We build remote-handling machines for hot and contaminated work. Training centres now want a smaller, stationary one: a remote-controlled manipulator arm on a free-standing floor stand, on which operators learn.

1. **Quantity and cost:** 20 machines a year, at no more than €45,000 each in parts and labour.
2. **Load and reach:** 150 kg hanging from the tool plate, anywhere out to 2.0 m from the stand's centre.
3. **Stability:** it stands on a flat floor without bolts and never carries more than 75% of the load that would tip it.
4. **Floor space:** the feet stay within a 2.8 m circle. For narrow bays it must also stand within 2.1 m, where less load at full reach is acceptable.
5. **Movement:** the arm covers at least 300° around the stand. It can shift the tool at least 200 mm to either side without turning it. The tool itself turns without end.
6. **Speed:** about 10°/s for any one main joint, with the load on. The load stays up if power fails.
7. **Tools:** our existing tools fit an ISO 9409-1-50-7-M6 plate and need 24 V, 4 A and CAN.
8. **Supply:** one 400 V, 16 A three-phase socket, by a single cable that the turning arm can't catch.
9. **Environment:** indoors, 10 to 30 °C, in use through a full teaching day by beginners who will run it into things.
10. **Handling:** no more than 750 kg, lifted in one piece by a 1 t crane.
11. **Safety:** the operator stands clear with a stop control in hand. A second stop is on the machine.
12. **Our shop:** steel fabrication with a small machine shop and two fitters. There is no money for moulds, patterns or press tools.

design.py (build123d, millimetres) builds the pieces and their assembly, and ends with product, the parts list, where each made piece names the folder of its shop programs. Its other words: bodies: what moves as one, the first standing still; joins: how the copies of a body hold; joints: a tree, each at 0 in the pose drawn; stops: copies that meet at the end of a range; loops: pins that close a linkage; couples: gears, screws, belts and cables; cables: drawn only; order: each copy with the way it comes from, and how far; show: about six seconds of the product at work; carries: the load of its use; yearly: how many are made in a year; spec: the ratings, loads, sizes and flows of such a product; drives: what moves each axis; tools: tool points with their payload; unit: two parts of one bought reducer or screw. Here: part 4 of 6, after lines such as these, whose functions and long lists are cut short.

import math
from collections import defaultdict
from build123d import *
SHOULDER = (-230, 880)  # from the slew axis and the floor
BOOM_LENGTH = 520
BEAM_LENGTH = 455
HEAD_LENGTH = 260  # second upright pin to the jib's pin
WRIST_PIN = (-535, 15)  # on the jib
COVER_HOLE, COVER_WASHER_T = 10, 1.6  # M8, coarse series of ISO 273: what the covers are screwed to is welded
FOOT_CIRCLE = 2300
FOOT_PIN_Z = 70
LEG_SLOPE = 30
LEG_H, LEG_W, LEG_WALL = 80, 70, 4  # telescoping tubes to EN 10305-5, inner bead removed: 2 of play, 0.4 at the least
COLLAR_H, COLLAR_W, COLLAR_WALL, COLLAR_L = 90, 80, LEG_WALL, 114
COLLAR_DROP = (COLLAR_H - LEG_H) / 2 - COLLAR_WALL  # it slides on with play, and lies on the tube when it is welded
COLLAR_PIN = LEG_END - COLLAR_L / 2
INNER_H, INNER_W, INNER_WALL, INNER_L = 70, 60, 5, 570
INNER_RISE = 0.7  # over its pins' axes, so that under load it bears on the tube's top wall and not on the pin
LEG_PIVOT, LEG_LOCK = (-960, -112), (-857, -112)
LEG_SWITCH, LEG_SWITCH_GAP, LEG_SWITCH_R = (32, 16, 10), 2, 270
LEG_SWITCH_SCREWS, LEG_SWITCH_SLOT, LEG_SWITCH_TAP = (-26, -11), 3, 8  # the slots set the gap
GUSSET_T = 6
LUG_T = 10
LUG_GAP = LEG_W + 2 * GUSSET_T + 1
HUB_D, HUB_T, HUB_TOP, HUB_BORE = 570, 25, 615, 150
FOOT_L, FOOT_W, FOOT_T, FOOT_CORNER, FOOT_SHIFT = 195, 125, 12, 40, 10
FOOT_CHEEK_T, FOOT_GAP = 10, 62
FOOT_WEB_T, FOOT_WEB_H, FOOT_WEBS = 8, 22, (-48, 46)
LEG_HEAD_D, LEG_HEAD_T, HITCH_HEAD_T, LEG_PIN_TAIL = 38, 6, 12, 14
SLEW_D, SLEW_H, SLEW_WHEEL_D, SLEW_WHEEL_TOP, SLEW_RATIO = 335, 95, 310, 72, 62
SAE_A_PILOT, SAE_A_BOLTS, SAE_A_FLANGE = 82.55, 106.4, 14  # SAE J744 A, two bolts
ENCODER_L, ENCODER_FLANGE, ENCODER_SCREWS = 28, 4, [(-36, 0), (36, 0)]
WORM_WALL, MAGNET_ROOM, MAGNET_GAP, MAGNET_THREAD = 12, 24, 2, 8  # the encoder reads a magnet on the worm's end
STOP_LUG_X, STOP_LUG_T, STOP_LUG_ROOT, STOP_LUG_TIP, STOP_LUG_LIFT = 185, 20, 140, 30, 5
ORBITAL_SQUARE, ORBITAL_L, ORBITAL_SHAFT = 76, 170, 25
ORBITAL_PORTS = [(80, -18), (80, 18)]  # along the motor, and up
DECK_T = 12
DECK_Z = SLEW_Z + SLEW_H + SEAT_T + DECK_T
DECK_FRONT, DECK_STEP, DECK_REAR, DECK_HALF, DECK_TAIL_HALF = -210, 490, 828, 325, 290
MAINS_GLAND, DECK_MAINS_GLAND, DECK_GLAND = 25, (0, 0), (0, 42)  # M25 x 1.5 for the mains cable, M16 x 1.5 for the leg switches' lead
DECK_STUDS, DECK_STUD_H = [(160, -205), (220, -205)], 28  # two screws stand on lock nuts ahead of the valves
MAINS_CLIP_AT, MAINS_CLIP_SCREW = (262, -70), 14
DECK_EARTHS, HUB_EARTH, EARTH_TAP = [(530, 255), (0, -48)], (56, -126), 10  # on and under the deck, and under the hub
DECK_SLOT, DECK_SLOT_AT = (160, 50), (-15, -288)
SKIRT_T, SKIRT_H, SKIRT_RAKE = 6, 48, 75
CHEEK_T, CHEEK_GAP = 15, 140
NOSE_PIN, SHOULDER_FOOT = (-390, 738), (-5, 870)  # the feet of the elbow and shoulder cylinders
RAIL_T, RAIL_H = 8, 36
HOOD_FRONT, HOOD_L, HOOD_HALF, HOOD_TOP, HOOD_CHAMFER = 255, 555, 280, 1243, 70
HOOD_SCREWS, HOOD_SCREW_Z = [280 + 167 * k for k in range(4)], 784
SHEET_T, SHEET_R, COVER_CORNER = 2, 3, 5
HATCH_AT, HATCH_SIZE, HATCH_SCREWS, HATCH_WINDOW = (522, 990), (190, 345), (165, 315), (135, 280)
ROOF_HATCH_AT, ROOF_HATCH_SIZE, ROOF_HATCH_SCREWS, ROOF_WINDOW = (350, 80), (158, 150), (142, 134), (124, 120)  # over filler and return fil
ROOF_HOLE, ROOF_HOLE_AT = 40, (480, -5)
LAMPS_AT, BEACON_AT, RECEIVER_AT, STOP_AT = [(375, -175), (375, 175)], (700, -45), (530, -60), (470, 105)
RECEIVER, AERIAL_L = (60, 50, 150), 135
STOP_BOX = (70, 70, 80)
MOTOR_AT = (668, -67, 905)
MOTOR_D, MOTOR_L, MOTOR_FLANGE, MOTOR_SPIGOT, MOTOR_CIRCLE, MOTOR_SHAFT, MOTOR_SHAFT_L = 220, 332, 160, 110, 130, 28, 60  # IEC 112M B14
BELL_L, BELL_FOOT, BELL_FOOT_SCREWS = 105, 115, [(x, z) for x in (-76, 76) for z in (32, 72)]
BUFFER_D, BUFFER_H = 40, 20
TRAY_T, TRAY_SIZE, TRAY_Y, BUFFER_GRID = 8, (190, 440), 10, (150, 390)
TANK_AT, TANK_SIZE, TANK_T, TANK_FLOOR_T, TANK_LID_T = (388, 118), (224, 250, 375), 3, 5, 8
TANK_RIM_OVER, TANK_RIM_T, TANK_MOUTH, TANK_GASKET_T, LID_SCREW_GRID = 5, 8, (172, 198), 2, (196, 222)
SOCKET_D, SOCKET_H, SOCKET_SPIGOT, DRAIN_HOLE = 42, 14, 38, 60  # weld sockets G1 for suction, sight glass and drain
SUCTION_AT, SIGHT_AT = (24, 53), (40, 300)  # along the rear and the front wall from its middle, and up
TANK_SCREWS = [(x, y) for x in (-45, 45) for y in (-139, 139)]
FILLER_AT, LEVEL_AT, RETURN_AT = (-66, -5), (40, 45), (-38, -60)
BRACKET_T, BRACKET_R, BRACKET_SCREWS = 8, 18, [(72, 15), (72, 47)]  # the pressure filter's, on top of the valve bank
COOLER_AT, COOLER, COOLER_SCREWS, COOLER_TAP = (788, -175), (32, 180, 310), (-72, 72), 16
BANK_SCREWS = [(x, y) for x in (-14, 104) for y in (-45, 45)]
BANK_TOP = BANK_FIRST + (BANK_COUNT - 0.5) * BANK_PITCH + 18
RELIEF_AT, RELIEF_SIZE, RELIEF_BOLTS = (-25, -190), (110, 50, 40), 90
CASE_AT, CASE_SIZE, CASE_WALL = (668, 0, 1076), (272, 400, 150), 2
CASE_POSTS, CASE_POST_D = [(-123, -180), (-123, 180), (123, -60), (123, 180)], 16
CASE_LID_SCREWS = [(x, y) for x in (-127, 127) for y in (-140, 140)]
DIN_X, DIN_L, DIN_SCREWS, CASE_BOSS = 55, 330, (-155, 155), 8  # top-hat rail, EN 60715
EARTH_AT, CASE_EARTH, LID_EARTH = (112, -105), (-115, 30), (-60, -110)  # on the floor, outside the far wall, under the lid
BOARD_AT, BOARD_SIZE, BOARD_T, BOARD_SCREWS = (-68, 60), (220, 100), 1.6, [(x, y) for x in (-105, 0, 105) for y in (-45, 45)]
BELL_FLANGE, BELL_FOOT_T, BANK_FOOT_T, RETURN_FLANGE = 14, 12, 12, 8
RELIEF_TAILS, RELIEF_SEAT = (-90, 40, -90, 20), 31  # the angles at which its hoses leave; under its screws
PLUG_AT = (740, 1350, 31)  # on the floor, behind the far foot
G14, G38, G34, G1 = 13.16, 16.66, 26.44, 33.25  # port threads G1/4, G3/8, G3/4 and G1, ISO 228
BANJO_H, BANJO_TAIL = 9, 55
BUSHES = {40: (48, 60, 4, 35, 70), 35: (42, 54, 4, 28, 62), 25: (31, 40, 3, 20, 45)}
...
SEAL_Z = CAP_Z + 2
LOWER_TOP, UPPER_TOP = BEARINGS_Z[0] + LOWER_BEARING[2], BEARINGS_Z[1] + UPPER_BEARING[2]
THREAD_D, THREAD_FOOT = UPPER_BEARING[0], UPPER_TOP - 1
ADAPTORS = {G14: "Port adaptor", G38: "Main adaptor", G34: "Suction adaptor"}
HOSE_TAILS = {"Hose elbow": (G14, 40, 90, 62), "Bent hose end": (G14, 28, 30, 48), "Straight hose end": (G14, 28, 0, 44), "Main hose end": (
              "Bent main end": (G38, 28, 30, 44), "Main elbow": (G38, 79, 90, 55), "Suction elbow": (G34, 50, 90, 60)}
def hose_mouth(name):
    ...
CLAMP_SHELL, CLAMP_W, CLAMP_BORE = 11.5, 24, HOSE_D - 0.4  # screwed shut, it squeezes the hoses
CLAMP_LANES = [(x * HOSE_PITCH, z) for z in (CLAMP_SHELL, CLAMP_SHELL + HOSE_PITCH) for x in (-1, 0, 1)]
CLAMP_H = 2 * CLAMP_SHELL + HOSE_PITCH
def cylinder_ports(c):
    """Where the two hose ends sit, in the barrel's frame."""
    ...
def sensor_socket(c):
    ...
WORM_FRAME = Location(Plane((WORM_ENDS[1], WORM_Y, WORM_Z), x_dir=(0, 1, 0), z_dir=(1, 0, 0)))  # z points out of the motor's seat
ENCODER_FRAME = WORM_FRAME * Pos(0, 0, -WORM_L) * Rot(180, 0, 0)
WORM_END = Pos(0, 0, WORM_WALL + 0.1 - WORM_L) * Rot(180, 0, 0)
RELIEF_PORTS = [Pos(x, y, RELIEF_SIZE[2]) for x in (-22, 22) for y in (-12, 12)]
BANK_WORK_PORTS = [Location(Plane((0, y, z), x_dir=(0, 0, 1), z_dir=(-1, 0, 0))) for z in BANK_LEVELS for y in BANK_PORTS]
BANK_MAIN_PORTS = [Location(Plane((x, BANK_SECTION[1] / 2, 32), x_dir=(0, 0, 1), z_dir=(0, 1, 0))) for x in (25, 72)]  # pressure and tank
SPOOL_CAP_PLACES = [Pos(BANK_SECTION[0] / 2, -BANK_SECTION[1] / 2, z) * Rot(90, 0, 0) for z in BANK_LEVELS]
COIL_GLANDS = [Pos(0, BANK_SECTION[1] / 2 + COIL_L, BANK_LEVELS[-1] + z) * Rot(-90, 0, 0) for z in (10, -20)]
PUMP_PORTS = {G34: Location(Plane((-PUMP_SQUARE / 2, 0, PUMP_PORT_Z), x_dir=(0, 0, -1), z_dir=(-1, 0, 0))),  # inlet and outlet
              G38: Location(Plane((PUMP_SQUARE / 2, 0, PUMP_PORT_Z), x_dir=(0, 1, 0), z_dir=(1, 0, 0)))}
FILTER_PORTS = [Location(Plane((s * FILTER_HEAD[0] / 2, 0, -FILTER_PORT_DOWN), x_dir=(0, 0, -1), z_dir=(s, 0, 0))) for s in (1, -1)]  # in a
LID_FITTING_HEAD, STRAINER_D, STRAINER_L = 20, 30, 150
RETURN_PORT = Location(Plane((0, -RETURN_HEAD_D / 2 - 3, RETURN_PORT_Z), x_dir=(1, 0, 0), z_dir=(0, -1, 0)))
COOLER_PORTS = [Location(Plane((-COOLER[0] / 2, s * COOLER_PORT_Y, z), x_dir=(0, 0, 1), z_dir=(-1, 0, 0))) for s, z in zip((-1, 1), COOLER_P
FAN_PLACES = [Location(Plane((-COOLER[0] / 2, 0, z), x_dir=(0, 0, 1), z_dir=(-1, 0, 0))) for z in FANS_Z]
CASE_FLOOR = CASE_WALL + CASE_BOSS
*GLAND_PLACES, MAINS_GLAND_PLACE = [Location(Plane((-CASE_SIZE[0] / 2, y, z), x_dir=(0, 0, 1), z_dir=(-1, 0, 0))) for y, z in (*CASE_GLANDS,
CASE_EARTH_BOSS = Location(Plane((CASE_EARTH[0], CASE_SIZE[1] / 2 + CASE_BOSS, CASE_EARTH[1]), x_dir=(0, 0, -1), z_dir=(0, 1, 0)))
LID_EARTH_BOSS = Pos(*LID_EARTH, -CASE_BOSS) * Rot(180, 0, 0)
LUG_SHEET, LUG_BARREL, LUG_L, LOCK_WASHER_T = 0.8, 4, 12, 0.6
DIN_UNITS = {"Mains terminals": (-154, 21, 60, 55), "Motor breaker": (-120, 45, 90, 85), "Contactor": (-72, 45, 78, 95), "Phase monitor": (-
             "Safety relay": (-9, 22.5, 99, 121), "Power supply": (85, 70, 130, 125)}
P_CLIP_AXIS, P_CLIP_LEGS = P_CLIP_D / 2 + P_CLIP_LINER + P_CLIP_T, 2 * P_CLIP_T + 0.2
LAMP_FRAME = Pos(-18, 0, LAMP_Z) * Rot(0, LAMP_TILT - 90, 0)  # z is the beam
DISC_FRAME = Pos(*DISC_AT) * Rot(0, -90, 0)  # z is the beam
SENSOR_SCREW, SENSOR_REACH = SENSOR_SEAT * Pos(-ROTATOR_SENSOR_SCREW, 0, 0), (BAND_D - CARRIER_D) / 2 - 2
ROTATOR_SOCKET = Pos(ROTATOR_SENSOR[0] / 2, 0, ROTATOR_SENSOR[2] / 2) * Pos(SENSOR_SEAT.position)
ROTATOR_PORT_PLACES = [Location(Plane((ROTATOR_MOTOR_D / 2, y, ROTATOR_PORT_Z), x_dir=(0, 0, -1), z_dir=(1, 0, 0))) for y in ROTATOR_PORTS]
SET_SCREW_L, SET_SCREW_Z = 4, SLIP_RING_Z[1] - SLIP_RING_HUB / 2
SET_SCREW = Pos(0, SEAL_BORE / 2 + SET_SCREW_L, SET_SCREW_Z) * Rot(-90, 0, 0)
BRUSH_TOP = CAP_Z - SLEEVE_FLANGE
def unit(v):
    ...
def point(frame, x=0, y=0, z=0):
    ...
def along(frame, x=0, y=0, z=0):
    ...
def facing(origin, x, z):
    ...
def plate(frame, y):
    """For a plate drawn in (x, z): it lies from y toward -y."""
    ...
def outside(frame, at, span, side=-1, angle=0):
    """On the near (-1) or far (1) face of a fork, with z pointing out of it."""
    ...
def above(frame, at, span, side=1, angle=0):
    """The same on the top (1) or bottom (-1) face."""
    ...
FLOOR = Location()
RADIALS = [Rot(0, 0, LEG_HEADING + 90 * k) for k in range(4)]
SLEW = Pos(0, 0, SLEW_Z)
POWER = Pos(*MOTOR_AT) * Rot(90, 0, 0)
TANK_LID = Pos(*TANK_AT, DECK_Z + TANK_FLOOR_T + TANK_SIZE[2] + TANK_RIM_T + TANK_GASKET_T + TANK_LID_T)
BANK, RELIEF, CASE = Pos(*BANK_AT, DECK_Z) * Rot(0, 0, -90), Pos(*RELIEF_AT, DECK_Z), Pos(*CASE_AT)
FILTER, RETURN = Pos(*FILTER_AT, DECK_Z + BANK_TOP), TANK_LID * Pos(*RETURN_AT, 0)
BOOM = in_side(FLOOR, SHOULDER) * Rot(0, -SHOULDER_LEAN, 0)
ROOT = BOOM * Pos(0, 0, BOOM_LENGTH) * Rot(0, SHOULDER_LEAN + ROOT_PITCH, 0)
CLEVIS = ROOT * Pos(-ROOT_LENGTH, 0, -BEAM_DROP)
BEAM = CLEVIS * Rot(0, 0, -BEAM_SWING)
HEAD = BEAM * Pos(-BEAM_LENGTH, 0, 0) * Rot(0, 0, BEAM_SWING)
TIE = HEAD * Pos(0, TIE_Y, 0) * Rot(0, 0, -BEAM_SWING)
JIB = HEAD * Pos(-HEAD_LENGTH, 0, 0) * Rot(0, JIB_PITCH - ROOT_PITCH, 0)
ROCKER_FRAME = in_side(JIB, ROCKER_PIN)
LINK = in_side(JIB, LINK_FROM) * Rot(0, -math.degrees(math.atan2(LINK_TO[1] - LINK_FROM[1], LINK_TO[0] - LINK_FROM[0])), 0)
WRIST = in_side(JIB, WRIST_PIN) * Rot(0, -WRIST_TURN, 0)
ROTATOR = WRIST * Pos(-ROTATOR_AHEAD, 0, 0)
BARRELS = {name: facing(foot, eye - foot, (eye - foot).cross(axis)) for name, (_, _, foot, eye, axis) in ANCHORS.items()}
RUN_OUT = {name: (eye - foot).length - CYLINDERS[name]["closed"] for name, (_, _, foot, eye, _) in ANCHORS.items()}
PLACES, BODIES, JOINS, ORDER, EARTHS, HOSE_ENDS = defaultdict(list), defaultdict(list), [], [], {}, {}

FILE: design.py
class Bench:
    """Notes each copy's place, body and joins, and the step that brings it. A bench with a name is a group, built aside."""

    def __init__(self, body, name=None):
        self.body, self.name, self.steps = body, name, [] if name else ORDER

    def step(self, copies, way, travel):
        self.steps.append({"put": copies, "from": unit(way), "travel": round(travel)} if self.steps else {"put": copies})

    def reroute(self, *moves):
        """The last step takes this path, from its place outward."""
        self.steps[-1] = {"put": self.steps[-1]["put"], "path": [[round(c, 3) + 0.0 for c in move] for move in moves]}

    def note(self, name, place, body=None):
        PLACES[name].append(place)
        copy = f"{name}-{len(PLACES[name])}"
        BODIES[body or self.body].append(copy)
        return copy

    def fit(self, name, place, way=None, travel=40, body=None, **joins):
        """It comes from its own +z unless a way is given."""
        copy = self.note(name, place, body)
        self.step([copy], way or along(place, z=1), travel)
        JOINS.extend([copy, other, kind] for kind, others in joins.items() for other in others)
        return copy

    def fit_all(self, name, places, travel=40, body=None, **joins):
        return [self.fit(name, place, None, travel, body, **joins) for place in places]

    def fit_unit(self, parts, way, travel):
        copies = [self.note(*part) for part in parts]
        self.step(copies, way, travel)
        return copies

    def mount(self, group, way=(0, 0, 1), travel=300):
        ORDER.append({"group": group.name, "steps": group.steps})
        self.step(["@" + group.name], way, travel)

    def box(self, name, first, second, between):
        """Two plates with webs and bosses welded between them."""
        way = along(second, z=1)
        sides = [self.fit(name, first)]
        inner = [self.fit(piece, place, way, 160, weld=sides) for piece, place in between]
        return sides + [self.fit(name, second, way, 60, weld=inner)], inner

    def fork(self, name, frame, gap, t, between):
        return self.box(name, plate(frame, gap / 2 + t), plate(frame, -gap / 2), between)

    def bushes(self, boss_copy):
        name, number = boss_copy.rsplit("-", 1)
        place, (d, gap, _) = PLACES[name][int(number) - 1], BOSSES[name]
        self.fit_all(f"Bush {d}", [place * Rot(180, 0, 0), place * Pos(0, 0, boss_length(d, gap))], press=[boss_copy])
        if name == "Wrist boss":
            self.fit("Grease nipple", place * WRIST_NIPPLE, travel=10)

    def cover_screws(self, name, places, body):
        self.fit_all("Cover washer", places, body=body)
        self.fit_all(name, [place * Pos(0, 0, COVER_WASHER_T) for place in places], body=body)

    def earth(self, key, place, body=None):
        """An earth wire's own screw, with a toothed washer on bare metal."""
        for name, z in (("Earth lock washer", 0), ("Earth lug", LOCK_WASHER_T), ("Earth screw", LOCK_WASHER_T + LUG_SHEET)):
            self.fit(name, place * Pos(0, 0, z), travel=20, body=body)
        EARTHS[key] = (body or self.body, point(place, LUG_L, 0, LOCK_WASHER_T + LUG_BARREL / 2), along(place, x=1))

    def hose_end(self, key, name, port, turn=0, body="turret"):
        """Screws a fitting into a port, and notes where its hose leaves it."""
        place = port * Rot(0, 0, turn)
        if name in HOSE_TAILS and key != "suction":  # the suction pipe ends in a nipple of its own
            self.fit(ADAPTORS[HOSE_TAILS[name][0]], port, travel=15, body=body)
        self.fit(name, place, travel=25, body=body)
        mouth = place * (hose_mouth(name) if name in HOSE_TAILS else Pos(BANJO_TAIL, 0, BANJO_H * (1 if name == "Hose banjo" else 1.5)) * Rot(0, 90, 0))
        HOSE_ENDS[key] = (body, mouth.position, along(mouth, z=1))

    def pin(self, name, place, body):
        d, span = (PIVOT_PINS | HEADED_PINS | LOAD_PINS)[name]
        self.fit(name, place, travel=span + 20, body=body)
        if name in PIVOT_PINS:
            self.fit("Keeper plate", place * Pos(keeper_off(d), 0, 0), along(place, x=1), 8, body)
            self.fit_all("Screw M8x16", [place * Pos(keeper_off(d), s * KEEPER_BOLTS / 2, KEEPER_T) for s in (-1, 1)], 20, body)
            nipple = "Angled nipple" if name == "Jib pin" else "Grease nipple"  # the jib's is reached from the rear, behind its cover
            self.fit(nipple, place * Pos(0, 0, KEEPER_PIN_OUT), travel=10, body=body)
        else:
            self.fit(f"Pin flag {d}", place, travel=10, body=body)
            self.fit("Button screw M6x12", place * Pos(d / 2 + FLAG_OFF, 0, FLAG_T), travel=15, body=body)
            self.fit(f"Circlip {d}", place * Pos(0, 0, -span - PIN_FLOAT - CIRCLIPS[d][1] - GROOVE_PLAY / 2), along(place, z=-1), 10, body)
        if name in LOAD_PINS:
            self.fit("Signal plug", place * LOAD_PIN_SOCKET, travel=10, body=body)

    def leg_pin(self, name, frame, at, span, side, angle, handle=False):
        place = outside(frame, at, span, side, angle)
        self.fit(name, place, travel=span + 30)
        if handle:
            self.fit("Drop handle", place * Pos(0, 0, HITCH_HEAD_T / 2))
            self.reroute(along(place, x=-9), along(place, z=30))
        self.fit("R-clip", place * Pos(0, 0, -span - CLIP_OUT), along(place, x=-1), 70)

    def cylinder(self, name, way, travel):
        c, frame, barrel, rod = CYLINDERS[name], BARRELS[name], f"{name.lower()} barrel", f"{name.lower()} rod"
        out, sensor = frame * Pos(RUN_OUT[name], 0, 0), Rot(c["sensor"], 0, 0)
        parts = [(f"{name} cylinder barrel", frame, barrel), (f"{name} cylinder rod", out, rod), (f"{name} transducer", frame * sensor, barrel),
                 (f"{name} feeler", out * sensor, rod)]
        bench = Bench(barrel, f"{name.lower()} cylinder")
        valve = frame * Rot(c["ports"], 0, 0)
        tube, ram_rod, *_ = bench.fit_unit(parts + [(f"{name} holding valve", valve, barrel)], way, travel)
        bench.fit("Signal plug", frame * sensor * sensor_socket(c), travel=10)
        for eye, wide, copy, body in ((frame, c["foot"], tube, barrel), (out * Pos(c["closed"], 0, 0), c["eye"], ram_rod, rod)):
            bench.fit_all(f"Wrapped bush {c['pin']}", [eye * Rot(s * 90, 0, 0) * Pos(0, 0, wide / 2 - LINK_T) for s in (1, -1)[:wide // LINK_T]], 30, body,
                          press=[copy])
        self.mount(bench, way, travel)


def boss_across(name, frame, nipple=0):
    return name, plate(frame, boss_length(*BOSSES[name][:2]) / 2) * Rot(0, 0, nipple)


def flip(place):
    return place * Rot(180, 0, 0)


UPWARD, DOWNWARD, BACKWARD = Vector(0, 0, 1), Vector(0, 0, -1), Vector(1, 0, 0)
shop = Bench("stand")

# ---- Stand
hub = Bench("stand", "hub")
hub_plate = [hub.fit("Hub plate", Pos(0, 0, HUB_TOP - HUB_T))]
hub.fit("Hub riser", Pos(0, 0, HUB_TOP), weld=hub_plate)
for radial in RADIALS:
    for y in (-LUG_GAP / 2, LUG_GAP / 2 + LUG_T):
        hub.fit("Hub lug", plate(radial, y), DOWNWARD, weld=hub_plate)
hub.fit("Slew stop block", Pos(0, 0, HUB_TOP), weld=hub_plate)
LEG_SWITCHES = [flip(radial * Pos(*LEG_SWITCH_AT, HUB_TOP - HUB_T) * Rot(0, 0, 90)) for radial in RADIALS]
for place in LEG_SWITCHES:
    hub.fit("Leg switch", place)
    hub.fit_all("Screw M4x16", [place * Pos(x, 0, LEG_SWITCH[2]) for x in LEG_SWITCH_SCREWS], 20)
shop.mount(hub)

for k, radial in enumerate(RADIALS, 1):
    ankle = radial * Pos(FOOT_CIRCLE / 2, 0, 0)
    leg = ankle * Pos(0, 0, FOOT_PIN_Z) * Rot(0, LEG_SLOPE, 0)
    upper, lower, foot = Bench("stand", f"leg {k}"), Bench("stand", f"inner leg {k}"), Bench("stand", f"foot {k}")
    tube = [upper.fit("Leg tube", leg)]
    upper.fit("Leg collar", leg * Pos(0, 0, -COLLAR_DROP), along(leg, x=1), COLLAR_L + 10, weld=tube)
    for side, y in ((-1, -LEG_W / 2), (1, LEG_W / 2 + GUSSET_T)):
        upper.fit("Leg gusset", plate(leg, y), along(leg, y=side), weld=tube)
    shop.mount(upper, along(radial, x=1), 300)
    shop.leg_pin("Leg pivot pin", leg, LEG_PIVOT, LUG_SPAN, 1, 120)
    shop.leg_pin("Leg lock pin", leg, LEG_LOCK, LUG_SPAN, 1, 180 - LEG_SLOPE, True)
    inner_leg = leg * Pos(0, 0, INNER_RISE)
    lower.fit("Leg tip", plate(inner_leg, INNER_W / 2), along(leg, x=1), weld=[lower.fit("Inner leg", inner_leg)])
    shop.mount(lower, along(leg, x=1), INNER_L)
    shop.leg_pin("Collar pin", leg, (COLLAR_PIN, 0), COLLAR_W, -1, LEG_SLOPE, True)
    sole = [foot.fit("Foot plate", ankle)]
    cheeks = [foot.fit("Foot cheek", plate(ankle, y), UPWARD, weld=sole) for y in (-FOOT_GAP / 2, FOOT_GAP / 2 + FOOT_CHEEK_T)]
    for x in FOOT_WEBS:
        foot.fit("Foot web", ankle * facing((x + FOOT_WEB_T, 0, FOOT_T), (0, 0, 1), (-1, 0, 0)), UPWARD, 100, weld=sole + cheeks)
    shop.mount(foot, DOWNWARD, 120)
    shop.leg_pin("Foot pin", leg, (0, 0), FOOT_SPAN, -1, LEG_SLOPE)

# ---- Slew drive and deck
WORM = SLEW * WORM_FRAME
shop.fit_unit([("Slew ring", SLEW), ("Slew housing", SLEW, "turret"), ("Slew worm", WORM, "slew worm")], UPWARD, 60)
shop.fit_all("Screw M12x65", [flip(Pos(*at, HUB_TOP - HUB_T)) for at in RING_BOLTS], 80)
shop.body = "turret"
ENCODER = SLEW * ENCODER_FRAME
shop.fit("Encoder magnet", WORM * WORM_END, body="slew worm")
shop.fit("Slew encoder", ENCODER)
shop.fit_all("Screw M5x12", [ENCODER * Pos(*at, ENCODER_FLANGE) for at in ENCODER_SCREWS])
shop.fit("Signal plug", ENCODER * Pos(0, 0, ENCODER_L))
shop.fit_unit([("Slew motor", WORM), ("Slew motor shaft", WORM, "slew worm")], BACKWARD, 200)
shop.fit_all("Screw M12x30", [WORM * Pos(s * SAE_A_BOLTS / 2, 0, SAE_A_FLANGE) for s in (-1, 1)], 200)

turret = Bench("turret", "deck")
UNDER_DECK = Pos(0, 0, DECK_Z - DECK_T)
deck = [turret.fit("Deck", UNDER_DECK)]
turret.fit("Deck seat", flip(UNDER_DECK), weld=deck)
turret.fit("Slew stop lug", UNDER_DECK * facing((STOP_LUG_X, 0, 0), (0, 1, 0), (1, 0, 0)), DOWNWARD, weld=deck)
skirts = [turret.fit("Side skirt", plate(UNDER_DECK, y), DOWNWARD, weld=deck) for y in (SKIRT_T - DECK_HALF, DECK_HALF)]
turret.fit("Front skirt", UNDER_DECK * facing((DECK_FRONT, 0, 0), (0, 0, -1), (1, 0, 0)), DOWNWARD, 60, weld=deck + skirts)
for y in (-CHEEK_GAP / 2, CHEEK_GAP / 2 + CHEEK_T):
    turret.fit("Turret cheek", plate(FLOOR, y), UPWARD, 100, weld=deck)
for y in (SHEET_T + RAIL_T - HOOD_HALF, HOOD_HALF - SHEET_T):
    turret.fit("Hood rail", plate(Pos(0, 0, DECK_Z), y), UPWARD, weld=deck)
shop.mount(turret, UPWARD, 140)
shop.fit_all("Screw M12x50", [Pos(*at, DECK_Z) for at in DECK_BOLTS], 55)
shop.fit("Edge trim", Pos(*DECK_SLOT_AT, DECK_Z), snap=deck)
shop.fit("Mains gland", Pos(*DECK_MAINS_GLAND, DECK_Z), travel=12)
shop.fit("Cable gland", Pos(*DECK_GLAND, DECK_Z), travel=12)
for k, at in enumerate(DECK_STUDS, 1):
    deck_stud = Bench("turret", f"deck stud {k}")
    deck_stud.fit("Screw M8x40", Pos(*at, DECK_Z + DECK_STUD_H))
    deck_stud.fit("Plain nut M8", Pos(*at, DECK_Z), DOWNWARD, 25)
    shop.mount(deck_stud, UPWARD, 20)
MAINS_CLIP = Pos(*MAINS_CLIP_AT, DECK_Z) * Rot(0, 0, -90)
shop.fit_unit([("P-clip band", MAINS_CLIP), ("P-clip liner", MAINS_CLIP)], UPWARD, 20)
shop.fit("Screw M5x12", MAINS_CLIP * Pos(MAINS_CLIP_SCREW, 0, P_CLIP_LEGS))
shop.earth("deck", Pos(*DECK_EARTHS[0], DECK_Z) * Rot(0, 0, -90))
shop.earth("under deck", flip(UNDER_DECK * Pos(*DECK_EARTHS[1], 0)))
shop.earth("hub", flip(Pos(*HUB_EARTH, HUB_TOP - HUB_T)) * Rot(0, 0, 180), "stand")

# ---- First section
boom = Bench("boom", "boom")
webs = [("Boom web", BOOM * facing((x, 0, BOOM_WEB_SPAN[0]), (0, 0, 1), (-1, 0, 0))) for x in (WEB_T - BOOM_WEB_X, BOOM_WEB_X)]
ROOT_EDGE = math.degrees(math.atan2(-ROOT_EYE[1], -ROOT_EYE[0]) - math.asin((ROOT_R - ROOT_EYE_R) / math.hypot(*ROOT_EYE)))  # the slope of the root's lower edge
elbow_stop = ROOT * Rot(0, -ELBOW_STOP - ROOT_EDGE, 0) * Pos(-ELBOW_STOP_OUT - ELBOW_STOP_SIZE[0] / 2, 0, -ROOT_R - ELBOW_STOP_SIZE[1])
sides, inner = boom.fork("Boom side", BOOM, BOOM_GAP, BOOM_T, [boss_across("Shoulder boss", BOOM), *webs, ("Elbow stop", elbow_stop)])
for side, copy in zip((1, -1), sides):
    boom.fit_all("Boom post", [outside(BOOM, at, BOOM_SPAN, side) for at in BOOM_COVER_SCREWS], weld=[copy])
    boom.fit("Clamp pad", outside(BOOM, BOOM_CLAMP_AT, BOOM_SPAN, side), weld=[copy])
boom.bushes(inner[0])
shop.mount(boom, UPWARD, 200)
shop.pin("Shoulder pin", outside(FLOOR, SHOULDER, CHEEK_SPAN, angle=KEEPER_ANGLE["shoulder"]), "turret")
LOAD_PIN_PLACES = {key: outside(FLOOR, at, CHEEK_SPAN, angle=FLAG_ANGLE[key]) for key, at in (("shoulder foot", SHOULDER_FOOT), ("nose", NOSE_PIN))}
shop.cylinder("Shoulder", Vector(1, 0, 0.3), 300)
shop.pin("Load pin", LOAD_PIN_PLACES["shoulder foot"], "turret")
shop.pin("Shoulder rod pin", outside(BOOM, BOOM_EYE, BOOM_SPAN, angle=FLAG_ANGLE["boom eye"]), "boom")

# ---- Second section
root = Bench("root", "root")
webs = [("Root web", ROOT * Pos(ROOT_WEB_SPAN[0], 0, z)) for z in ROOT_WEB_Z]
sides, inner = root.fork("Root side", ROOT, ROOT_GAP, ROOT_T, [boss_across("Elbow boss", ROOT), *webs])
bulkhead = [root.fit("Root bulkhead", CLEVIS * facing((BULKHEAD_BACK, BULKHEAD_Y[0], 0), (0, 1, 0), (1, 0, 0)), along(ROOT, x=-1), 60, weld=sides)]
for z in (-CLEVIS_HALF, CLEVIS_GAP / 2):
    root.fit("Root clevis", CLEVIS * Pos(0, 0, z), along(ROOT, x=-1), 60, weld=bulkhead)
for y in (GUARD_T - GUARD_SPAN / 2, GUARD_SPAN / 2):
    root.fit("Hose guard", plate(ROOT, y), along(ROOT, x=1), weld=bulkhead)
root.bushes(inner[0])
shop.mount(root, along(ROOT, x=-1), 150)
shop.pin("Elbow pin", outside(BOOM, (0, BOOM_LENGTH), BOOM_SPAN, angle=KEEPER_ANGLE["elbow"]), "boom")
shop.cylinder("Elbow", along(ROOT, x=-1, z=-0.3), 250)
shop.pin("Load pin", LOAD_PIN_PLACES["nose"], "turret")
shop.pin("Elbow rod pin", outside(ROOT, ROOT_EYE, ROOT_SPAN, angle=FLAG_ANGLE["root eye"]), "root")

beam = Bench("beam", "beam")
bosses = [("Offset boss", BEAM * Pos(x, 0, -boss_length(*BOSSES["Offset boss"][:2]) / 2)) for x in (0, -BEAM_LENGTH)]
webs = [("Beam web", plate(BEAM * Pos(BEAM_WEB_IN - BEAM_LENGTH, 0, 0), y)) for y in (-BEAM_WEB_Y, BEAM_WEB_Y + WEB_T)]
sides, inner = beam.box("Beam plate", BEAM * Pos(0, 0, -BEAM_SPAN / 2), BEAM * Pos(0, 0, BEAM_GAP / 2), bosses + webs)
beam.fit_all("Beam post", [above(BEAM, at, BEAM_SPAN) for at in BEAM_HOOD_SCREWS], weld=sides[1:])
for copy in inner[:2]:
    beam.bushes(copy)
shop.mount(beam, along(ROOT, x=-1), 150)
shop.pin("Offset pin", above(CLEVIS, (0, 0), 2 * CLEVIS_HALF, -1, KEEPER_ANGLE["root"]), "root")  # both are greased from below

head = Bench("head", "head")
wall = ("Head wall", HEAD * facing((HEAD_WALL, 0, -CLEVIS_GAP / 2), (0, 0, 1), (-1, 0, 0)))
sides, inner = head.fork("Head side", HEAD, HEAD_GAP, HEAD_T, [wall])
for side, z in ((-1, -CLEVIS_HALF), (1, CLEVIS_GAP / 2)):
    head.fit("Head clevis", HEAD * Pos(0, 0, z), along(HEAD, x=1), 120, weld=sides + inner)
shop.mount(head, along(HEAD, x=-1), 150)
shop.pin("Offset pin", above(HEAD, (0, 0), 2 * CLEVIS_HALF, -1, KEEPER_ANGLE["head"]), "head")

tie = Bench("tie", "tie")
tie_bar = [tie.fit("Tie bar", TIE * Pos(0, 0, -LINK_T / 2))]
for x, way in ((0, -1), (BEAM_LENGTH, 1)):
    tie_eye = [tie.fit("Tie eye", TIE * Pos(x, 0, -TIE_EYE_L / 2), along(TIE, x=way), weld=tie_bar)]
    tie.fit_all("Wrapped bush 25", [TIE * Pos(x, 0, 0) * Rot(turn, 0, 0) * Pos(0, 0, TIE_EYE_L / 2 - LINK_T) for turn in (0, 180)], press=tie_eye)
shop.mount(tie, along(HEAD, y=1), 120)
for frame, body in ((CLEVIS, "root"), (HEAD, "head")):
    shop.pin("Clevis pin", above(frame, (0, TIE_Y), 2 * CLEVIS_HALF, angle=FLAG_ANGLE[f"{body} tie"]), body)
shop.cylinder("Offset", along(BEAM, x=-0.3, y=-1), 200)
shop.pin("Clevis pin", above(CLEVIS, (0, OFFSET_FOOT), 2 * CLEVIS_HALF, angle=FLAG_ANGLE["offset foot"]), "root")
shop.pin("Offset rod pin", above(BEAM, BEAM_EYE, BEAM_SPAN, angle=FLAG_ANGLE["beam eye"]), "beam")

# ---- Jib
jib = Bench("jib", "jib")
webs = [(name, JIB * Pos(span[0], 0, z)) for name, (span, z) in zip(("Jib top web", "Jib bottom web"), JIB_WEBS)]
sides, inner = jib.fork("Jib side", JIB, JIB_GAP, JIB_T, [boss_across("Jib boss", JIB), *webs])
for side, copy in zip((1, -1), sides):
    jib.fit_all("Jib post", [outside(JIB, at, JIB_SPAN, side) for at in JIB_POSTS], weld=[copy])
jib.bushes(inner[0])
shop.mount(jib, along(JIB, x=-1), 150)
shop.pin("Jib pin", outside(HEAD, (-HEAD_LENGTH, 0), HEAD_SPAN, angle=KEEPER_ANGLE["jib"]), "head")
shop.cylinder("Jib", along(JIB, z=-1), 150)
shop.pin("Jib cylinder pin", outside(HEAD, HEAD_FOOT, HEAD_SPAN, angle=FLAG_ANGLE["head foot"]), "head")
shop.pin("Wrist pin", outside(JIB, JIB_EYE, JIB_SPAN, angle=FLAG_ANGLE["jib eye"]), "jib")

rocker = Bench("rocker", "rocker")
_, inner = rocker.fork("Rocker plate", ROCKER_FRAME, FORK_GAP, FORK_T, [boss_across("Wrist boss", ROCKER_FRAME, 180)])
rocker.bushes(inner[0])
shop.mount(rocker, along(JIB, z=1), 100)
shop.pin("Wrist pin", outside(JIB, ROCKER_PIN, JIB_SPAN, angle=FLAG_ANGLE["rocker pin"]), "jib")

# ---- Wrist and rotator
wrist = Bench("wrist", "wrist")
sides, inner = wrist.fork("Wrist cheek", WRIST, FORK_GAP, FORK_T, [boss_across("Wrist boss", WRIST, -90)])
housing = [wrist.fit("Rotator housing", ROTATOR, along(WRIST, x=-1), weld=sides)]
wrist.bushes(inner[0])
ROTATOR_UP = along(ROTATOR, z=1)
BEARING_PLACES = [ROTATOR * Pos(0, 0, BEARINGS_Z[0]), flip(ROTATOR * Pos(0, 0, UPPER_TOP))]
for name, place in zip(("Lower bearing cup", "Bearing cup"), BEARING_PLACES):
    wrist.fit(name, place, along(place, z=-1), 120, press=housing)
cap = Bench("wrist", "rotator cap")
cap.fit("Shaft seal", ROTATOR * Pos(0, 0, SEAL_Z), press=[cap.fit("Rotator cap", ROTATOR)])
cap.fit("Cap O-ring", ROTATOR * Pos(0, 0, HOUSING_Z[0] + 0.4 * CAP_CORD), travel=10)
spindle = Bench("spindle", "spindle")
shaft = [spindle.fit("Rotator spindle", ROTATOR)]
spindle.fit("Tool socket", flip(ROTATOR * Pos(0, 0, SPINDLE_Z[0] + TOOL_PILOT_DEEP)))
spindle.fit("Slip ring rotor", ROTATOR, travel=200)  # it stops short of the wire way, into which its leads are then fed
spindle.fit("Set screw", ROTATOR * SET_SCREW, travel=30)
spindle.fit("Slip ring sleeve", ROTATOR, travel=210, body="wrist")
spindle.mount(cap, ROTATOR_UP, 170)
spindle.fit("Lower bearing cone", BEARING_PLACES[0], travel=150, press=shaft)
wrist.mount(spindle, -ROTATOR_UP, 160)
wrist.fit_all("Screw M5x25", [flip(ROTATOR * Pos(*at, BRUSH_TOP)) for at in ROTATOR_SCREWS], 90)
wrist.fit("Brush block", ROTATOR, along(ROTATOR, x=1), 12)
wrist.fit_all("Screw M3x12", [flip(ROTATOR * Pos(*at, BRUSH_TOP - BRUSH_EARS[1])) for at in BRUSH_SCREWS], 90)
wrist.fit("Bearing cone", BEARING_PLACES[1], ROTATOR_UP, 120, "spindle", press=shaft)
wrist.fit("Tab washer", ROTATOR * Pos(0, 0, UPPER_TOP), travel=100, body="spindle")
wrist.fit("Spindle nut", ROTATOR * Pos(0, 0, UPPER_TOP + TAB_T), travel=100, body="spindle")
wrist.fit_all("Gearbox dowel", [ROTATOR * Pos(*at, HOUSING_Z[1] - DOWEL_L / 2) for at in ROTATOR_DOWELS], 20, press=housing)
gearbox, *_ = wrist.fit_unit([("Rotator gearbox", ROTATOR), ("Rotator brake", ROTATOR), ("Rotator motor", ROTATOR), ("Planet carrier", ROTATOR, "spindle"),
                              ("Sun shaft", ROTATOR, "sun")], ROTATOR_UP, 90)
wrist.fit_all("Screw M5x70", [ROTATOR * Pos(*at, GEARBOX_TOP) for at in GEARBOX_SCREWS], 200)
DISC = ROTATOR * DISC_FRAME
JOINS.append([wrist.fit_unit([("Disc strap", ROTATOR), ("Disc lamp", DISC), ("Disc diffuser", DISC)], ROTATOR_UP, 360)[0], gearbox, "clamp"])
wrist.fit("Rotator sensor", ROTATOR, along(ROTATOR, x=1), 20)
wrist.fit("Screw M4x25", ROTATOR * SENSOR_SCREW * Pos(0, 0, ROTATOR_SENSOR[0]))
wrist.fit("Signal plug", ROTATOR * ROTATOR_SOCKET, travel=10)
LEAD_CLIP_PLACES = [outside(WRIST, at, FORK_SPAN, angle=180) * Pos(-LEAD_CLIP_SCREW, 0, 0) for at in LEAD_CLIPS]
for place in LEAD_CLIP_PLACES:
    wrist.fit("Lead clip", place)
    wrist.fit("Clip screw", place * Pos(LEAD_CLIP_SCREW, 0, 2 * LEAD_CLIP_T + 0.2))
for name, lift in (("Plug washer", 0), ("Button screw M6x10", PLUG_WASHER_T)):
    wrist.fit_all(name, [outside(ROTATOR, (0, z), HOUSING_D + 2 * (lift - PLUG_SEAT_DEEP)) for z in ROTATOR_PLUGS])
shop.mount(wrist, along(JIB, x=-1), 120)
shop.pin("Wrist pin", outside(JIB, WRIST_PIN, JIB_SPAN, angle=FLAG_ANGLE["wrist pin"]), "jib")

coupler = Bench("link", "link")
link_bar = [coupler.fit("Wrist link", plate(LINK, LINK_T / 2))]
coupler.fit_all("Wrapped bush 20", [plate(LINK * Pos(x, 0, 0), LINK_T / 2) for x in (0, LINK_LENGTH)], press=link_bar)
shop.mount(coupler, along(LINK, z=1), 80)
shop.pin("Link pin", outside(WRIST, WRIST_EYE, FORK_SPAN, angle=FLAG_ANGLE["wrist eye"]), "wrist")
shop.pin("Link pin", outside(ROCKER_FRAME, ROCKER_TIP, FORK_SPAN, angle=FLAG_ANGLE["rocker tip"]), "rocker")
shop.cylinder("Wrist", along(JIB, x=0.3, z=1), 150)
shop.pin("Wrist cylinder pin", outside(JIB, WRIST_FOOT, JIB_SPAN, angle=FLAG_ANGLE["wrist foot"]), "jib")
shop.pin("Link pin", outside(ROCKER_FRAME, ROCKER_EYE, FORK_SPAN, angle=FLAG_ANGLE["rocker eye"]), "rocker")

# ---- Tank, power unit and valves
tank = Bench("turret", "tank")
TANK = Pos(*TANK_AT, DECK_Z)
seams = [tank.fit("Tank floor", TANK)]
for name, turn in (("Tank suction wall", 0), ("Tank wall", 180)):
    corner = TANK * Rot(0, 0, turn) * facing((-TANK_SIZE[0] / 2, -TANK_SIZE[1] / 2, TANK_FLOOR_T), (0, 0, 1), (0, 1, 0))
    seams = seams + [tank.fit(name, corner, UPWARD, TANK_SIZE[2] + 10, weld=seams)]
TANK_RIM = TANK * Pos(0, 0, TANK_FLOOR_T + TANK_SIZE[2])
tank.fit("Tank rim", TANK_RIM, weld=seams[1:])
SOCKETS = {"Drain plug": flip(TANK * Pos(0, 0, -SOCKET_H)),
           "Suction pipe": TANK * facing((TANK_SIZE[0] / 2 + SOCKET_H, SUCTION_AT[0], TANK_FLOOR_T + SUCTION_AT[1]), (0, -1, 0), (1, 0, 0)),
           "Sight glass": TANK * facing((-TANK_SIZE[0] / 2 - SOCKET_H, SIGHT_AT[0], TANK_FLOOR_T + SIGHT_AT[1]), (0, 1, 0), (-1, 0, 0))}
for place, copy in zip(SOCKETS.values(), seams):
    tank.fit("Tank socket", place, weld=[copy])
for name, place in SOCKETS.items():
    tank.fit(name, place, travel=STRAINER_L + 10)
tank.fit("Tank gasket", TANK_RIM * Pos(0, 0, TANK_RIM_T))
tank.fit("Tank lid", TANK_LID * Pos(0, 0, -TANK_LID_T))
tank.fit_all("Screw M6x20", [TANK_LID * Pos(*at, 0) for at in LID_SCREWS])
for name, at in (("Filler cap", FILLER_AT), ("Level switch", LEVEL_AT)):
    tank.fit(name, TANK_LID * Pos(*at, 0), travel=380)
tank.fit_unit([("Return filter", RETURN), ("Return filter cover", RETURN)], UPWARD, 380)
tank.fit_all("Screw M6x16", [TANK_LID * Pos(*at, RETURN_FLANGE) for at in RETURN_SCREWS])
shop.mount(tank, UPWARD, 60)
shop.fit_all("Screw M8x16", [TANK * Pos(*at, TANK_FLOOR_T) for at in TANK_SCREWS])

shop.fit_all("Rubber mount", [Pos(*at, DECK_Z) for at in BUFFERS_AT])
TRAY = Pos(MOTOR_AT[0], TRAY_Y, DECK_Z + BUFFER_H + TRAY_T)
shop.fit("Pump tray", TRAY * Pos(0, 0, -TRAY_T))
shop.fit_all("Nut M8", [TRAY * Pos(*at, 0) for at in grid((0, 0), BUFFER_GRID)])
shop.hose_end("suction", "Suction elbow", SOCKETS["Suction pipe"])
power, PUMP, TO_PUMP = Bench("turret", "power unit"), POWER * Pos(0, 0, BELL_L), along(POWER, z=1)
power.fit_unit([("Pump motor", POWER), ("Pump motor cowl", POWER), ("Pump motor rotor", POWER, "pump shaft")], TO_PUMP, 0)
power.fit("Pump coupling", POWER, travel=60, body="pump shaft")
power.fit("Bell housing", POWER, travel=BELL_L + 10)
power.fit_all("Screw M8x25", [POWER * Pos(*at, BELL_FLANGE) for at in ring_of(MOTOR_CIRCLE, 4, 45)], 140)
power.fit_unit([("Gear pump", PUMP), ("Pump shaft", PUMP, "pump shaft")], TO_PUMP, 60)
power.fit_all("Screw M10x30", [PUMP * Pos(s * SAE_A_BOLTS / 2, 0, SAE_A_FLANGE) for s in (-1, 1)], 120)
power.hose_end("pump out", "Pump banjo", PUMP * PUMP_PORTS[G38])
shop.mount(power, UPWARD, 100)
shop.fit_all("Screw M8x20", [TRAY * Pos(*at, BELL_FOOT_T) for at in BELL_SCREWS_AT])

bank = Bench("turret", "valve bank")
bank.fit_unit([("Valve bank", BANK), ("Valve coils", BANK), *[("Spool cap", BANK * place) for place in SPOOL_CAP_PLACES]], UPWARD, 0)

bank.hose_end("bank in", "Main elbow", BANK * BANK_MAIN_PORTS[0], 18)
bank.hose_end("bank out", "Main hose end", BANK * BANK_MAIN_PORTS[1])
shop.mount(bank, UPWARD, 450)
shop.fit_all("Screw M10x25", [BANK * Pos(*at, BANK_FOOT_T) for at in BANK_SCREWS])
shop.fit("Slew relief valve", RELIEF)
shop.fit_all("Screw M8x40", [RELIEF * Pos(s * RELIEF_BOLTS / 2, 0, RELIEF_SEAT) for s in (-1, 1)], 60)
cooler, OIL_COOLER = Bench("turret", "cooler"), Pos(*COOLER_AT, DECK_Z)
cooler.fit_unit([("Oil cooler", OIL_COOLER), *[("Cooler fan", OIL_COOLER * place) for place in FAN_PLACES]], BACKWARD, 0)
for key, port in zip(("cooler in", "cooler out"), COOLER_PORTS):
    cooler.hose_end(key, "Main hose end", OIL_COOLER * port)
shop.mount(cooler, BACKWARD, 140)
shop.fit_all("Screw M8x25", [flip(UNDER_DECK * Pos(*at, 0)) for at in COOLER_SCREWS_AT])

# ---- Hose ends and clamps
for k, port in enumerate(BANK_WORK_PORTS):
    shop.hose_end(("bank", k), ("Bent hose end", "Straight hose end")[k % 2], BANK * port)
for name, c in CYLINDERS.items():
    for k, port in enumerate(cylinder_ports(c)):
        shop.hose_end((name, k), "Hose banjo", BARRELS[name] * port, 180, f"{name.lower()} barrel")
for k, port in enumerate(RELIEF_PORTS):
    shop.hose_end(("relief", k), "Hose banjo", RELIEF * port, RELIEF_TAILS[k])
for k, (z, y) in enumerate(ORBITAL_PORTS):
    shop.hose_end(("slew", k), "Hose elbow", WORM * facing((-ORBITAL_SQUARE / 2, y, z), (0, 0, -1), (-1, 0, 0)))
for k, port in enumerate(ROTATOR_PORT_PLACES):
    shop.hose_end(("rotator", k), "Hose elbow", ROTATOR * port, 0, "wrist")
shop.hose_end("pump in", "Suction elbow", PUMP * PUMP_PORTS[G34], 25)
shop.hose_end("return", "Main elbow", RETURN * RETURN_PORT, -42)
pressure_filter, BRACKET = Bench("turret", "pressure filter"), Pos(0, 0, DECK_Z + BANK_TOP)
pressure_filter.fit_unit([("Pressure filter", FILTER), ("Pressure filter bowl", FILTER)], UPWARD, 0)
pressure_filter.fit("Filter bracket", BRACKET)
pressure_filter.fit_all("Screw M8x20", [FILTER * Pos(*at, BRACKET_T) for at in FILTER_SCREWS])
pressure_filter.hose_end("filter in", "Bent main end", FILTER * FILTER_PORTS[0])
pressure_filter.hose_end("filter out", "Pump banjo", FILTER * FILTER_PORTS[1])
shop.mount(pressure_filter, UPWARD, 200)
shop.fit_all("Screw M8x20", [BRACKET * Pos(*at, BRACKET_T) for at in BRACKET_SCREWS_AT])

PAD_SPAN = BOOM_SPAN + 2 * CLAMP_PAD[2]
CLAMPS = {"boom": outside(BOOM, BOOM_CLAMP_AT, PAD_SPAN), "far boom": outside(BOOM, BOOM_CLAMP_AT, PAD_SPAN, 1),
          "root": outside(ROOT, ROOT_CLAMP_AT, GUARD_SPAN, angle=90), "far root": outside(ROOT, ROOT_CLAMP_AT, GUARD_SPAN, 1, -90),
          "beam": above(BEAM, BEAM_CLAMP_AT, BEAM_SPAN, angle=90), "jib": outside(JIB, JIB_CLAMP_AT, JIB_SPAN, angle=90)}
CLAMPED_CABLES = {"boom": (LEAD, 2), "far boom": (MULTICORE, 2), "far root": (MULTICORE, 2), "jib": (MULTICORE, 0)}  # the cable and its lane
for name, place in CLAMPS.items():
    body = name.split()[-1]
    shop.fit("Hose clamp shell", place, body=body)
    if name in CLAMPED_CABLES:
        d, lane = CLAMPED_CABLES[name]
        shop.fit(f"Cable sleeve {d}", place * Pos(CLAMP_LANES[lane][0], 0, CLAMP_SHELL) * Rot(90, 0, 0), along(place, z=1), body=body)
    shop.fit("Hose clamp", place, body=body)
    shop.fit("Hose clamp shell", flip(place * Pos(0, 0, CLAMP_H)), along(place, z=1), body=body)
    shop.fit_all("Screw M6x45", [place * Pos(s * CLAMP_BOLTS / 2, 0, CLAMP_H) for s in (-1, 1)], 55, body)
HOSE_TIE_PLACES = [WRIST * Pos(*at) * Rot(0, lean, 0) for at, lean in HOSE_TIES]
shop.fit_all("Hose tie", HOSE_TIE_PLACES, 10, "wrist")

# ---- Electrics
shop.fit_all("Cable gland", [BANK * place for place in COIL_GLANDS], 12)
for at in CASE_POSTS_AT:
    shop.fit("Enclosure post", Pos(*at, DECK_Z))
    shop.fit("Screw M8x25", flip(UNDER_DECK * Pos(*at, 0)))
enclosure = Bench("turret", "enclosure")
enclosure.fit("Enclosure", CASE)
enclosure.fit_all("Cable gland", [CASE * place for place in GLAND_PLACES], 12)
enclosure.fit("Mains gland", CASE * MAINS_GLAND_PLACE, travel=12)
shop.mount(enclosure, UPWARD, 150)
shop.fit_all("Screw M8x16", [CASE * Pos(*at, CASE_WALL) for at in CASE_POSTS], 170)
DIN = CASE * Pos(DIN_X, 0, CASE_FLOOR)
rail = [shop.fit("DIN rail", DIN, travel=160)]
shop.fit_all("Button screw M5x8", [DIN * Pos(0, y, 1) for y in DIN_SCREWS], 160)
for name, (y, *_) in DIN_UNITS.items():
    shop.fit(name, DIN * Pos(0, y, 0), travel=160, snap=rail)
shop.earth("enclosure", CASE * Pos(*EARTH_AT, CASE_FLOOR) * Rot(0, 0, -90))
shop.earth("wall", CASE * CASE_EARTH_BOSS)
BOARD = CASE * Pos(*BOARD_AT, CASE_FLOOR) * Rot(0, 0, 90)
shop.fit("Driver board", BOARD, travel=160)
shop.fit_all("Screw M3x8", [BOARD * Pos(*at, BOARD_T) for at in BOARD_SCREWS], 160)
lid, LID = Bench("turret", "enclosure lid"), CASE * Pos(0, 0, CASE_SIZE[2])
lid.fit("Enclosure lid", LID)
lid.earth("lid", LID * LID_EARTH_BOSS * Rot(0, 0, 180))
shop.mount(lid, UPWARD, 40)
shop.fit_all("Button screw M5x12", [CASE * Pos(*at, CASE_SIZE[2] + CASE_WALL) for at in CASE_LID_SCREWS])

# ---- Hood and covers
hood, ROOF = Bench("turret", "hood"), Pos(0, 0, HOOD_TOP)
shell = [hood.fit("Rear hood", ROOF * Pos(0, -ROOF_HALF, -SHEET_T))]
hood.fit("Hood back", facing((HOOD_FRONT + HOOD_L - SHEET_T, 0, 0), (0, 1, 0), (1, 0, 0)), weld=shell)
hood.fit_all("Clinch nut", [outside(FLOOR, at, 2 * (SHEET_T - HOOD_HALF), 1) for at in grid(HATCH_AT, HATCH_SCREWS)], press=shell)
hood.fit("Hatch", outside(FLOOR, HATCH_AT, 2 * HOOD_HALF))
hood.fit_all("Button screw M5x8", [outside(FLOOR, at, 2 * (HOOD_HALF + SHEET_T)) for at in grid(HATCH_AT, HATCH_SCREWS)])
hood.fit_all("Clinch nut", [flip(ROOF * Pos(*at, -SHEET_T)) for at in grid(ROOF_HATCH_AT, ROOF_HATCH_SCREWS)], press=shell)
hood.fit("Roof hatch", ROOF * Pos(*ROOF_HATCH_AT, 0))
hood.fit_all("Button screw M5x8", [ROOF * Pos(*at, SHEET_T) for at in grid(ROOF_HATCH_AT, ROOF_HATCH_SCREWS)])
hood.fit("Roof grommet", ROOF * Pos(*ROOF_HOLE_AT, 0), snap=shell)
for at in LAMPS_AT:
    hood.fit_unit([("Work lamp", ROOF * Pos(*at, 0)), ("Work lamp lens", ROOF * Pos(*at, 0) * LAMP_FRAME)], UPWARD, 30)
for base, top, at, z in (("Beacon base", "Beacon lens", BEACON_AT, 0), ("Radio receiver", "Aerial", RECEIVER_AT, RECEIVER[2]),
                         ("Stop station", "Stop button", STOP_AT, STOP_BOX[2])):
    hood.fit_unit([(base, ROOF * Pos(*at, 0)), (top, ROOF * Pos(*at, z))], UPWARD, 30)
hood.fit_all("Nut M8", [flip(ROOF * Pos(*at, -SHEET_T)) for at in ROOF_STUDS])
shop.mount(hood, UPWARD, 500)
shop.fit_all("Hood screw", [outside(FLOOR, (x, HOOD_SCREW_Z), 2 * HOOD_HALF, side) for side in (-1, 1) for x in HOOD_SCREWS])

for hand, side in (("Near", -1), ("Far", 1)):
    shop.fit(f"{hand} boom cover", BOOM * facing((BOOM_COVER_FOLD, side * (BOOM_COVER_Y - SHEET_T / 2) - SHEET_T / 2, 0), (0, 0, 1), (0, 1, 0)),
             along(BOOM, y=side), 120, "boom")
    shop.cover_screws("Button screw M8x16", [outside(BOOM, at, 2 * BOOM_COVER_Y, side) for at in BOOM_COVER_SCREWS], "boom")
    shop.fit(f"{hand} cover stay", plate(JIB, side * (JIB_COVER_Y - SHEET_T - STAY_T / 2) + STAY_T / 2), along(JIB, y=side), 60, "jib")
    shop.fit_all("Stay screw", [outside(JIB, at, 2 * (JIB_COVER_Y - SHEET_T), side) for at in JIB_POSTS], body="jib")
    shop.fit(f"{hand} jib cover", plate(JIB * Pos(0, 0, JIB_COVER_FOLD), side * (JIB_COVER_Y - SHEET_T / 2) + SHEET_T / 2), along(JIB, y=side), 120, "jib")
    shop.cover_screws("Button screw M8x12", [outside(JIB, at, 2 * JIB_COVER_Y, side) for at in JIB_COVER_SCREWS], "jib")
shop.fit("Beam hood", BEAM * Pos(0, BEAM_HOOD_Y - BEAM_HOOD_TOP / 2, BEAM_HOOD_Z - SHEET_T), travel=120, body="beam")
shop.cover_screws("Button screw M8x16", [above(BEAM, at, 2 * BEAM_HOOD_Z) for at in BEAM_HOOD_SCREWS], "beam")
PLUG = facing(PLUG_AT, (0, 0, 1), (0.85, 1, 0))
shop.fit("Mains plug", PLUG, UPWARD, body="stand")


def copies(name, part):
    return [place * part for place in PLACES[name]]


# ================================================================ Product

CREAM, BROWN, BLACK, ZINC = "#dcd6bc paint", "#33201b paint", "black paint", "zinc steel"
STEEL, SHEET = "structural steel S355", "steel DC01"
PIECES = {}


def made(material, finish, *names, **more):
    for name in names:
        PIECES[name] = {"folder": name.lower().replace(" ", "_"), "material": material, "finish": finish, **more}


def bought(sold_as, *parts, **more):
    """Each part of the unit: name, material, finish, grams (None: as its volume gives), threads."""
    for name, material, finish, grams, *threads in parts:
        PIECES[name] = {"bought": sold_as, "material": material, "finish": finish,
                        **more} | ({"grams": grams} if grams else {}) | ({"threads": threads} if threads else {})


def xyz(v):
    return [round(c, 4) + 0.0 for c in v]


def thread(d, place, deep, male=False, pitch=None):
    """It runs from the place's origin along its -z."""
    return {"male": male, "d": d, "pitch": pitch or PITCH[d], "from": xyz(place.position), "to": xyz(point(place, z=-deep))}


def socket(place):
    return thread(12, place, M12_PLUG_THREAD + 1, pitch=1)


def stud(d, deep, z=0):
    return thread(d, Pos(0, 0, z), deep, True)


made(STEEL, CREAM, "Hub plate", "Hub riser", "Hub lug", "Leg tube", "Leg collar", "Leg gusset", "Inner leg", "Leg tip", "Foot plate", "Foot cheek", "Foot web",
     "Deck", "Side skirt", "Front skirt", "Turret cheek", "Hood rail", "Boom side", "Boom web", "Root side", "Root web", "Root bulkhead", "Root clevis",
     "Beam plate", "Beam web",
     "Tie bar", "Head side", "Head wall", "Head clevis", "Jib side", "Jib top web", "Jib bottom web", "Near cover stay", "Far cover stay", "Rocker plate",
     "Wrist link",
     "Wrist cheek", "Rotator cap", "Pump tray", "Deck seat", "Slew stop block", "Slew stop lug", "Elbow stop", "Tie eye", "Clamp pad", "Hose guard",
     *BOSSES, *POSTS)
made(STEEL, BROWN, "Rotator housing")
made(STEEL, ZINC, "Keeper plate", "Filter bracket", "Enclosure post", *[f"Pin flag {d}" for d in CIRCLIPS])
made("mild steel S235", BLACK, "Tank wall", "Tank suction wall", "Tank floor", "Tank rim", "Tank lid")
made("rubber NBR", "black rubber", "Tank gasket")
made(SHEET, CREAM, "Rear hood", "Hood back", "Hatch", "Roof hatch")
made(STEEL, BROWN, "Near boom cover", "Far boom cover", "Near jib cover", "Far jib cover", "Beam hood")
made("alloy steel 42CrMo4", "chrome", *PIVOT_PINS, *HEADED_PINS)
made("steel C45", ZINC, "Foot pin", "Leg pivot pin", "Collar pin", "Leg lock pin")
made("stainless steel 304", "stainless steel", "Drop handle", set=True)
made("alloy steel 42CrMo4", "blackened steel", "Rotator spindle")
made("aluminium 6061-T6", "aluminium", "Slip ring sleeve")
made("phosphor bronze", "bronze", *[f"Bush {d}" for d in BUSHES])
made("FR4", "green plastic", "Driver board")

# Screws are of class 8.8, those of the slew drive 10.9. All but the earth screws and the rotator's plugs are set in medium threadlocker.
for name in PLACES:
    kind, _, size = name.rpartition(" ")
    if kind in ("Screw", "Button screw"):
        PIECES[name] = {"bought": f"{'ISO4762' if kind == 'Screw' else 'ISO7380'} {size}", "finish": ZINC}
PIECES |= {"Stay screw": {"bought": "ISO10642 M8x20"}, "Earth screw": {"bought": "ISO4762 M5x8", "finish": ZINC},
           "Set screw": {"bought": f"ISO4026 M4x{SET_SCREW_L}"},
           "Clip screw": {"bought": "ISO7380 M4x8", "finish": "blackened steel"}, "Plain nut M8": {"bought": "ISO4032 M8", "finish": ZINC},
           "Hood screw": {"bought": "ISO7380 M8x12", "finish": "blackened steel"}, "Cover washer": {"bought": "ISO7089 M8", "finish": ZINC},
           "Nut M8": {"bought": "ISO7040 M8"}, "Gearbox dowel": {"bought": f"ISO2338 {DOWEL_D}x{DOWEL_L}"}, "Plug washer": {"bought": "NYLON M6"},
           "Cap O-ring": {"bought": f"ORING {LOWER_BEARING[1]}x{CAP_CORD}"}, "Clinch nut": {"bought": "CLINCH M5"}, "Cable gland": {"bought": "GLAND M16"}}
for d, (groove, t) in CIRCLIPS.items():
    bought(f"shaft circlip DIN 471 {d} x {t}, groove {groove} x {t + GROOVE_PLAY:.1f}", (f"Circlip {d}", "spring steel", "blackened steel", None),
           flexible=True)
for d, seat in WRAPPED.items():
    bought(f"wrapped composite bush {d} x {seat} x {LINK_T}",
           (f"Wrapped bush {d}", "mild steel strip with sintered bronze and PTFE lining", "tin-plated steel", None))
bought("R-clip 4 mm, for 16 to 20 mm pin, DIN11024, zinc-plated", ("R-clip", "spring steel", ZINC, None), flexible=True)
bought("cone-head grease nipple M8 x 1", ("Grease nipple", "steel", ZINC, None, thread(8, FLOOR, 5.5, True, 1)))
bought("cone-head grease nipple M8 x 1, 90 degrees", ("Angled nipple", "steel", ZINC, None, thread(8, FLOOR, 5.5, True, 1)))

for name, c in CYLINDERS.items():
    ports = [thread(G14, port, 12) for port in cylinder_ports(c | {"ports": 0})]
    bought(f"hydraulic cylinder {c['bore']}/{c['rod']} x {c['stroke']}, {c['pin']} mm eyes, 18 MPa, with holding valve and position transducer",
           (f"{name} cylinder barrel", "steel", BROWN, None), (f"{name} cylinder rod", "steel, hard chromed", "chrome", None),
           (f"{name} transducer", "aluminium", "aluminium", None, socket(sensor_socket(c))), (f"{name} feeler", "stainless steel", "stainless steel", None),
           (f"{name} holding valve", "steel", ZINC if c["valve"] else BROWN, None, *ports))
bought(f"load pin {LOAD_PIN_D} x {CHEEK_SPAN}, two axes, 60 kN, 24 V, CAN",
       ("Load pin", "stainless steel 17-4 PH", "stainless steel", None, socket(LOAD_PIN_SOCKET)))
bought("inductive proximity switch, block 32 x 16 x 10 with slotted holes, flush, range 4 mm, 24 V, closing, with lead",
       ("Leg switch", "PBT-GF30", "black plastic", 25))

bought(f"enclosed slewing worm gearbox, 9 inch, {SLEW_RATIO}:1, self-locking, with four-point ball ring",
       ("Slew ring", "alloy steel 42CrMo4", BROWN, 22000, *[thread(12, flip(Pos(*at, 0)), 26) for at in RING_BOLTS]),
       ("Slew housing", "ductile iron", BROWN, None, *[thread(12, Pos(*at, SLEW_H), 21) for at in DECK_BOLTS],
        *[thread(12, WORM_FRAME * Pos(s * SAE_A_BOLTS / 2, 0, 0), 22) for s in (-1, 1)],
        *[thread(5, ENCODER_FRAME * Pos(*at, 0), 10) for at in ENCODER_SCREWS]),
       ("Slew worm", "case-hardening steel 16MnCr5", "ground steel", None, thread(8, WORM_END, MAGNET_THREAD + 2)))
bought("magnetic absolute multi-turn encoder, contact-free, air gap 1 to 3 mm, 24 V, CAN", ("Slew encoder", "aluminium", BLACK, 250, socket(Pos(0, 0, ENCODER_L))))
bought("position magnet, magnetised across, in a non-magnetic hexagon screw M8",
       ("Encoder magnet", "stainless steel", "stainless steel", None, stud(8, MAGNET_THREAD)))
M12_THREAD = thread(12, FLOOR, M12_PLUG_THREAD, True, 1)
bought("keyed M12 plug, five pins, for two leads", ("Signal plug", "PA6", "black plastic", None, M12_THREAD))
bought("orbital hydraulic motor 80 cm3, SAE A flange, 25 mm keyed shaft, 150 Nm",
       ("Slew motor", "cast iron", BLACK, 5000, *[thread(G14, facing((-ORBITAL_SQUARE / 2, y, z), (0, 0, 1), (-1, 0, 0)), 12) for z, y in ORBITAL_PORTS]),
       ("Slew motor shaft", "steel", "ground steel", None))
bought("cross-port relief valve G1/4, 16 MPa", ("Slew relief valve", "steel", ZINC, None, *[thread(G14, port, 12) for port in RELIEF_PORTS]))
# 20 cm3 at the 100 bar of its reliefs give 25 Nm, and 270 Nm after both stages. Springs apply the brake when neither hose has pressure.
bought(f"orbital hydraulic motor 20 cm3 with cross-port reliefs, spring-applied disc brake 35 Nm and two-stage planetary gearbox {ROTATOR_RATIO}:1, 270 Nm, "
       f"splined hub NF E22-141 {SPLINE_D} x {SPLINE_TEETH} x {SPLINE_MODULE}, pilot {GEARBOX_PILOT} with O-ring, bolt circle {GEARBOX_CIRCLE}, sensor port",
       ("Rotator gearbox", "steel", BROWN, None,
        thread(6, outside(FLOOR, (0, ROTATOR_PLUGS[-1]), HOUSING_D - 2 * PLUG_SEAT_DEEP), GEARBOX_PLUG_DEEP - PLUG_SEAT_DEEP), thread(4, SENSOR_SCREW, 9)),
       ("Rotator brake", "steel", BLACK, None),
       ("Planet carrier", "steel", "ground steel", None),
       ("Rotator motor", "cast iron", BLACK, None, *[thread(G14, port, 12) for port in ROTATOR_PORT_PLACES]), ("Sun shaft", "steel", "ground steel", None))
bought("magnetic speed and angle sensor for a gearbox's port, one screw, 24 V, CAN", ("Rotator sensor", "PBT-GF30", "black plastic", 40, socket(ROTATOR_SOCKET)))
bought("tapered roller bearing 32006 X", ("Bearing cup", "bearing steel 100Cr6", "ground steel", 56),
       ("Bearing cone", "bearing steel 100Cr6", "ground steel", 114))
bought("tapered roller bearing 32908", ("Lower bearing cup", "bearing steel 100Cr6", "ground steel", 54),
       ("Lower bearing cone", "bearing steel 100Cr6", "ground steel", 109))
bought(f"rotary shaft seal {SEAL_BORE} x {SEAL_D} x {SEAL_T}, type A, nbr", ("Shaft seal", "rubber NBR", "black rubber", 12))
bought("slotted nut KM6, M30 x 1.5, DIN 981", ("Spindle nut", "steel", "steel", None, thread(THREAD_D, Pos(0, 0, NUT_T), NUT_T, pitch=1.5)))
bought("tab washer MB6, DIN 5406", ("Tab washer", "steel", "steel", None))
bought("keyed M12 panel socket, four poles, 4 A, rear thread M16 x 1.5", ("Tool socket", "brass", "nickel", None, stud(16, TOOL_SOCKET_THREAD)))
bought(f"open slip ring without housing or bearings, bore {SEAL_BORE}, four tracks 24 V 5 A, with flying leads",
       ("Slip ring rotor", "brass tracks in epoxy", "brass", 85, thread(4, SET_SCREW, SET_SCREW_L)))
bought("brush block for an open slip ring, four sprung silver-graphite brushes 24 V 5 A, with terminals", ("Brush block", "PBT-GF30", "light grey plastic", 25))
bought("round LED flood lamp 270 mm, 24 V 18 W, with band clamp", ("Disc lamp", "aluminium", "#b8b8bc paint", 650),
       ("Disc diffuser", "PC", "white plastic", 120), ("Disc strap", "PA6", "black plastic", None))
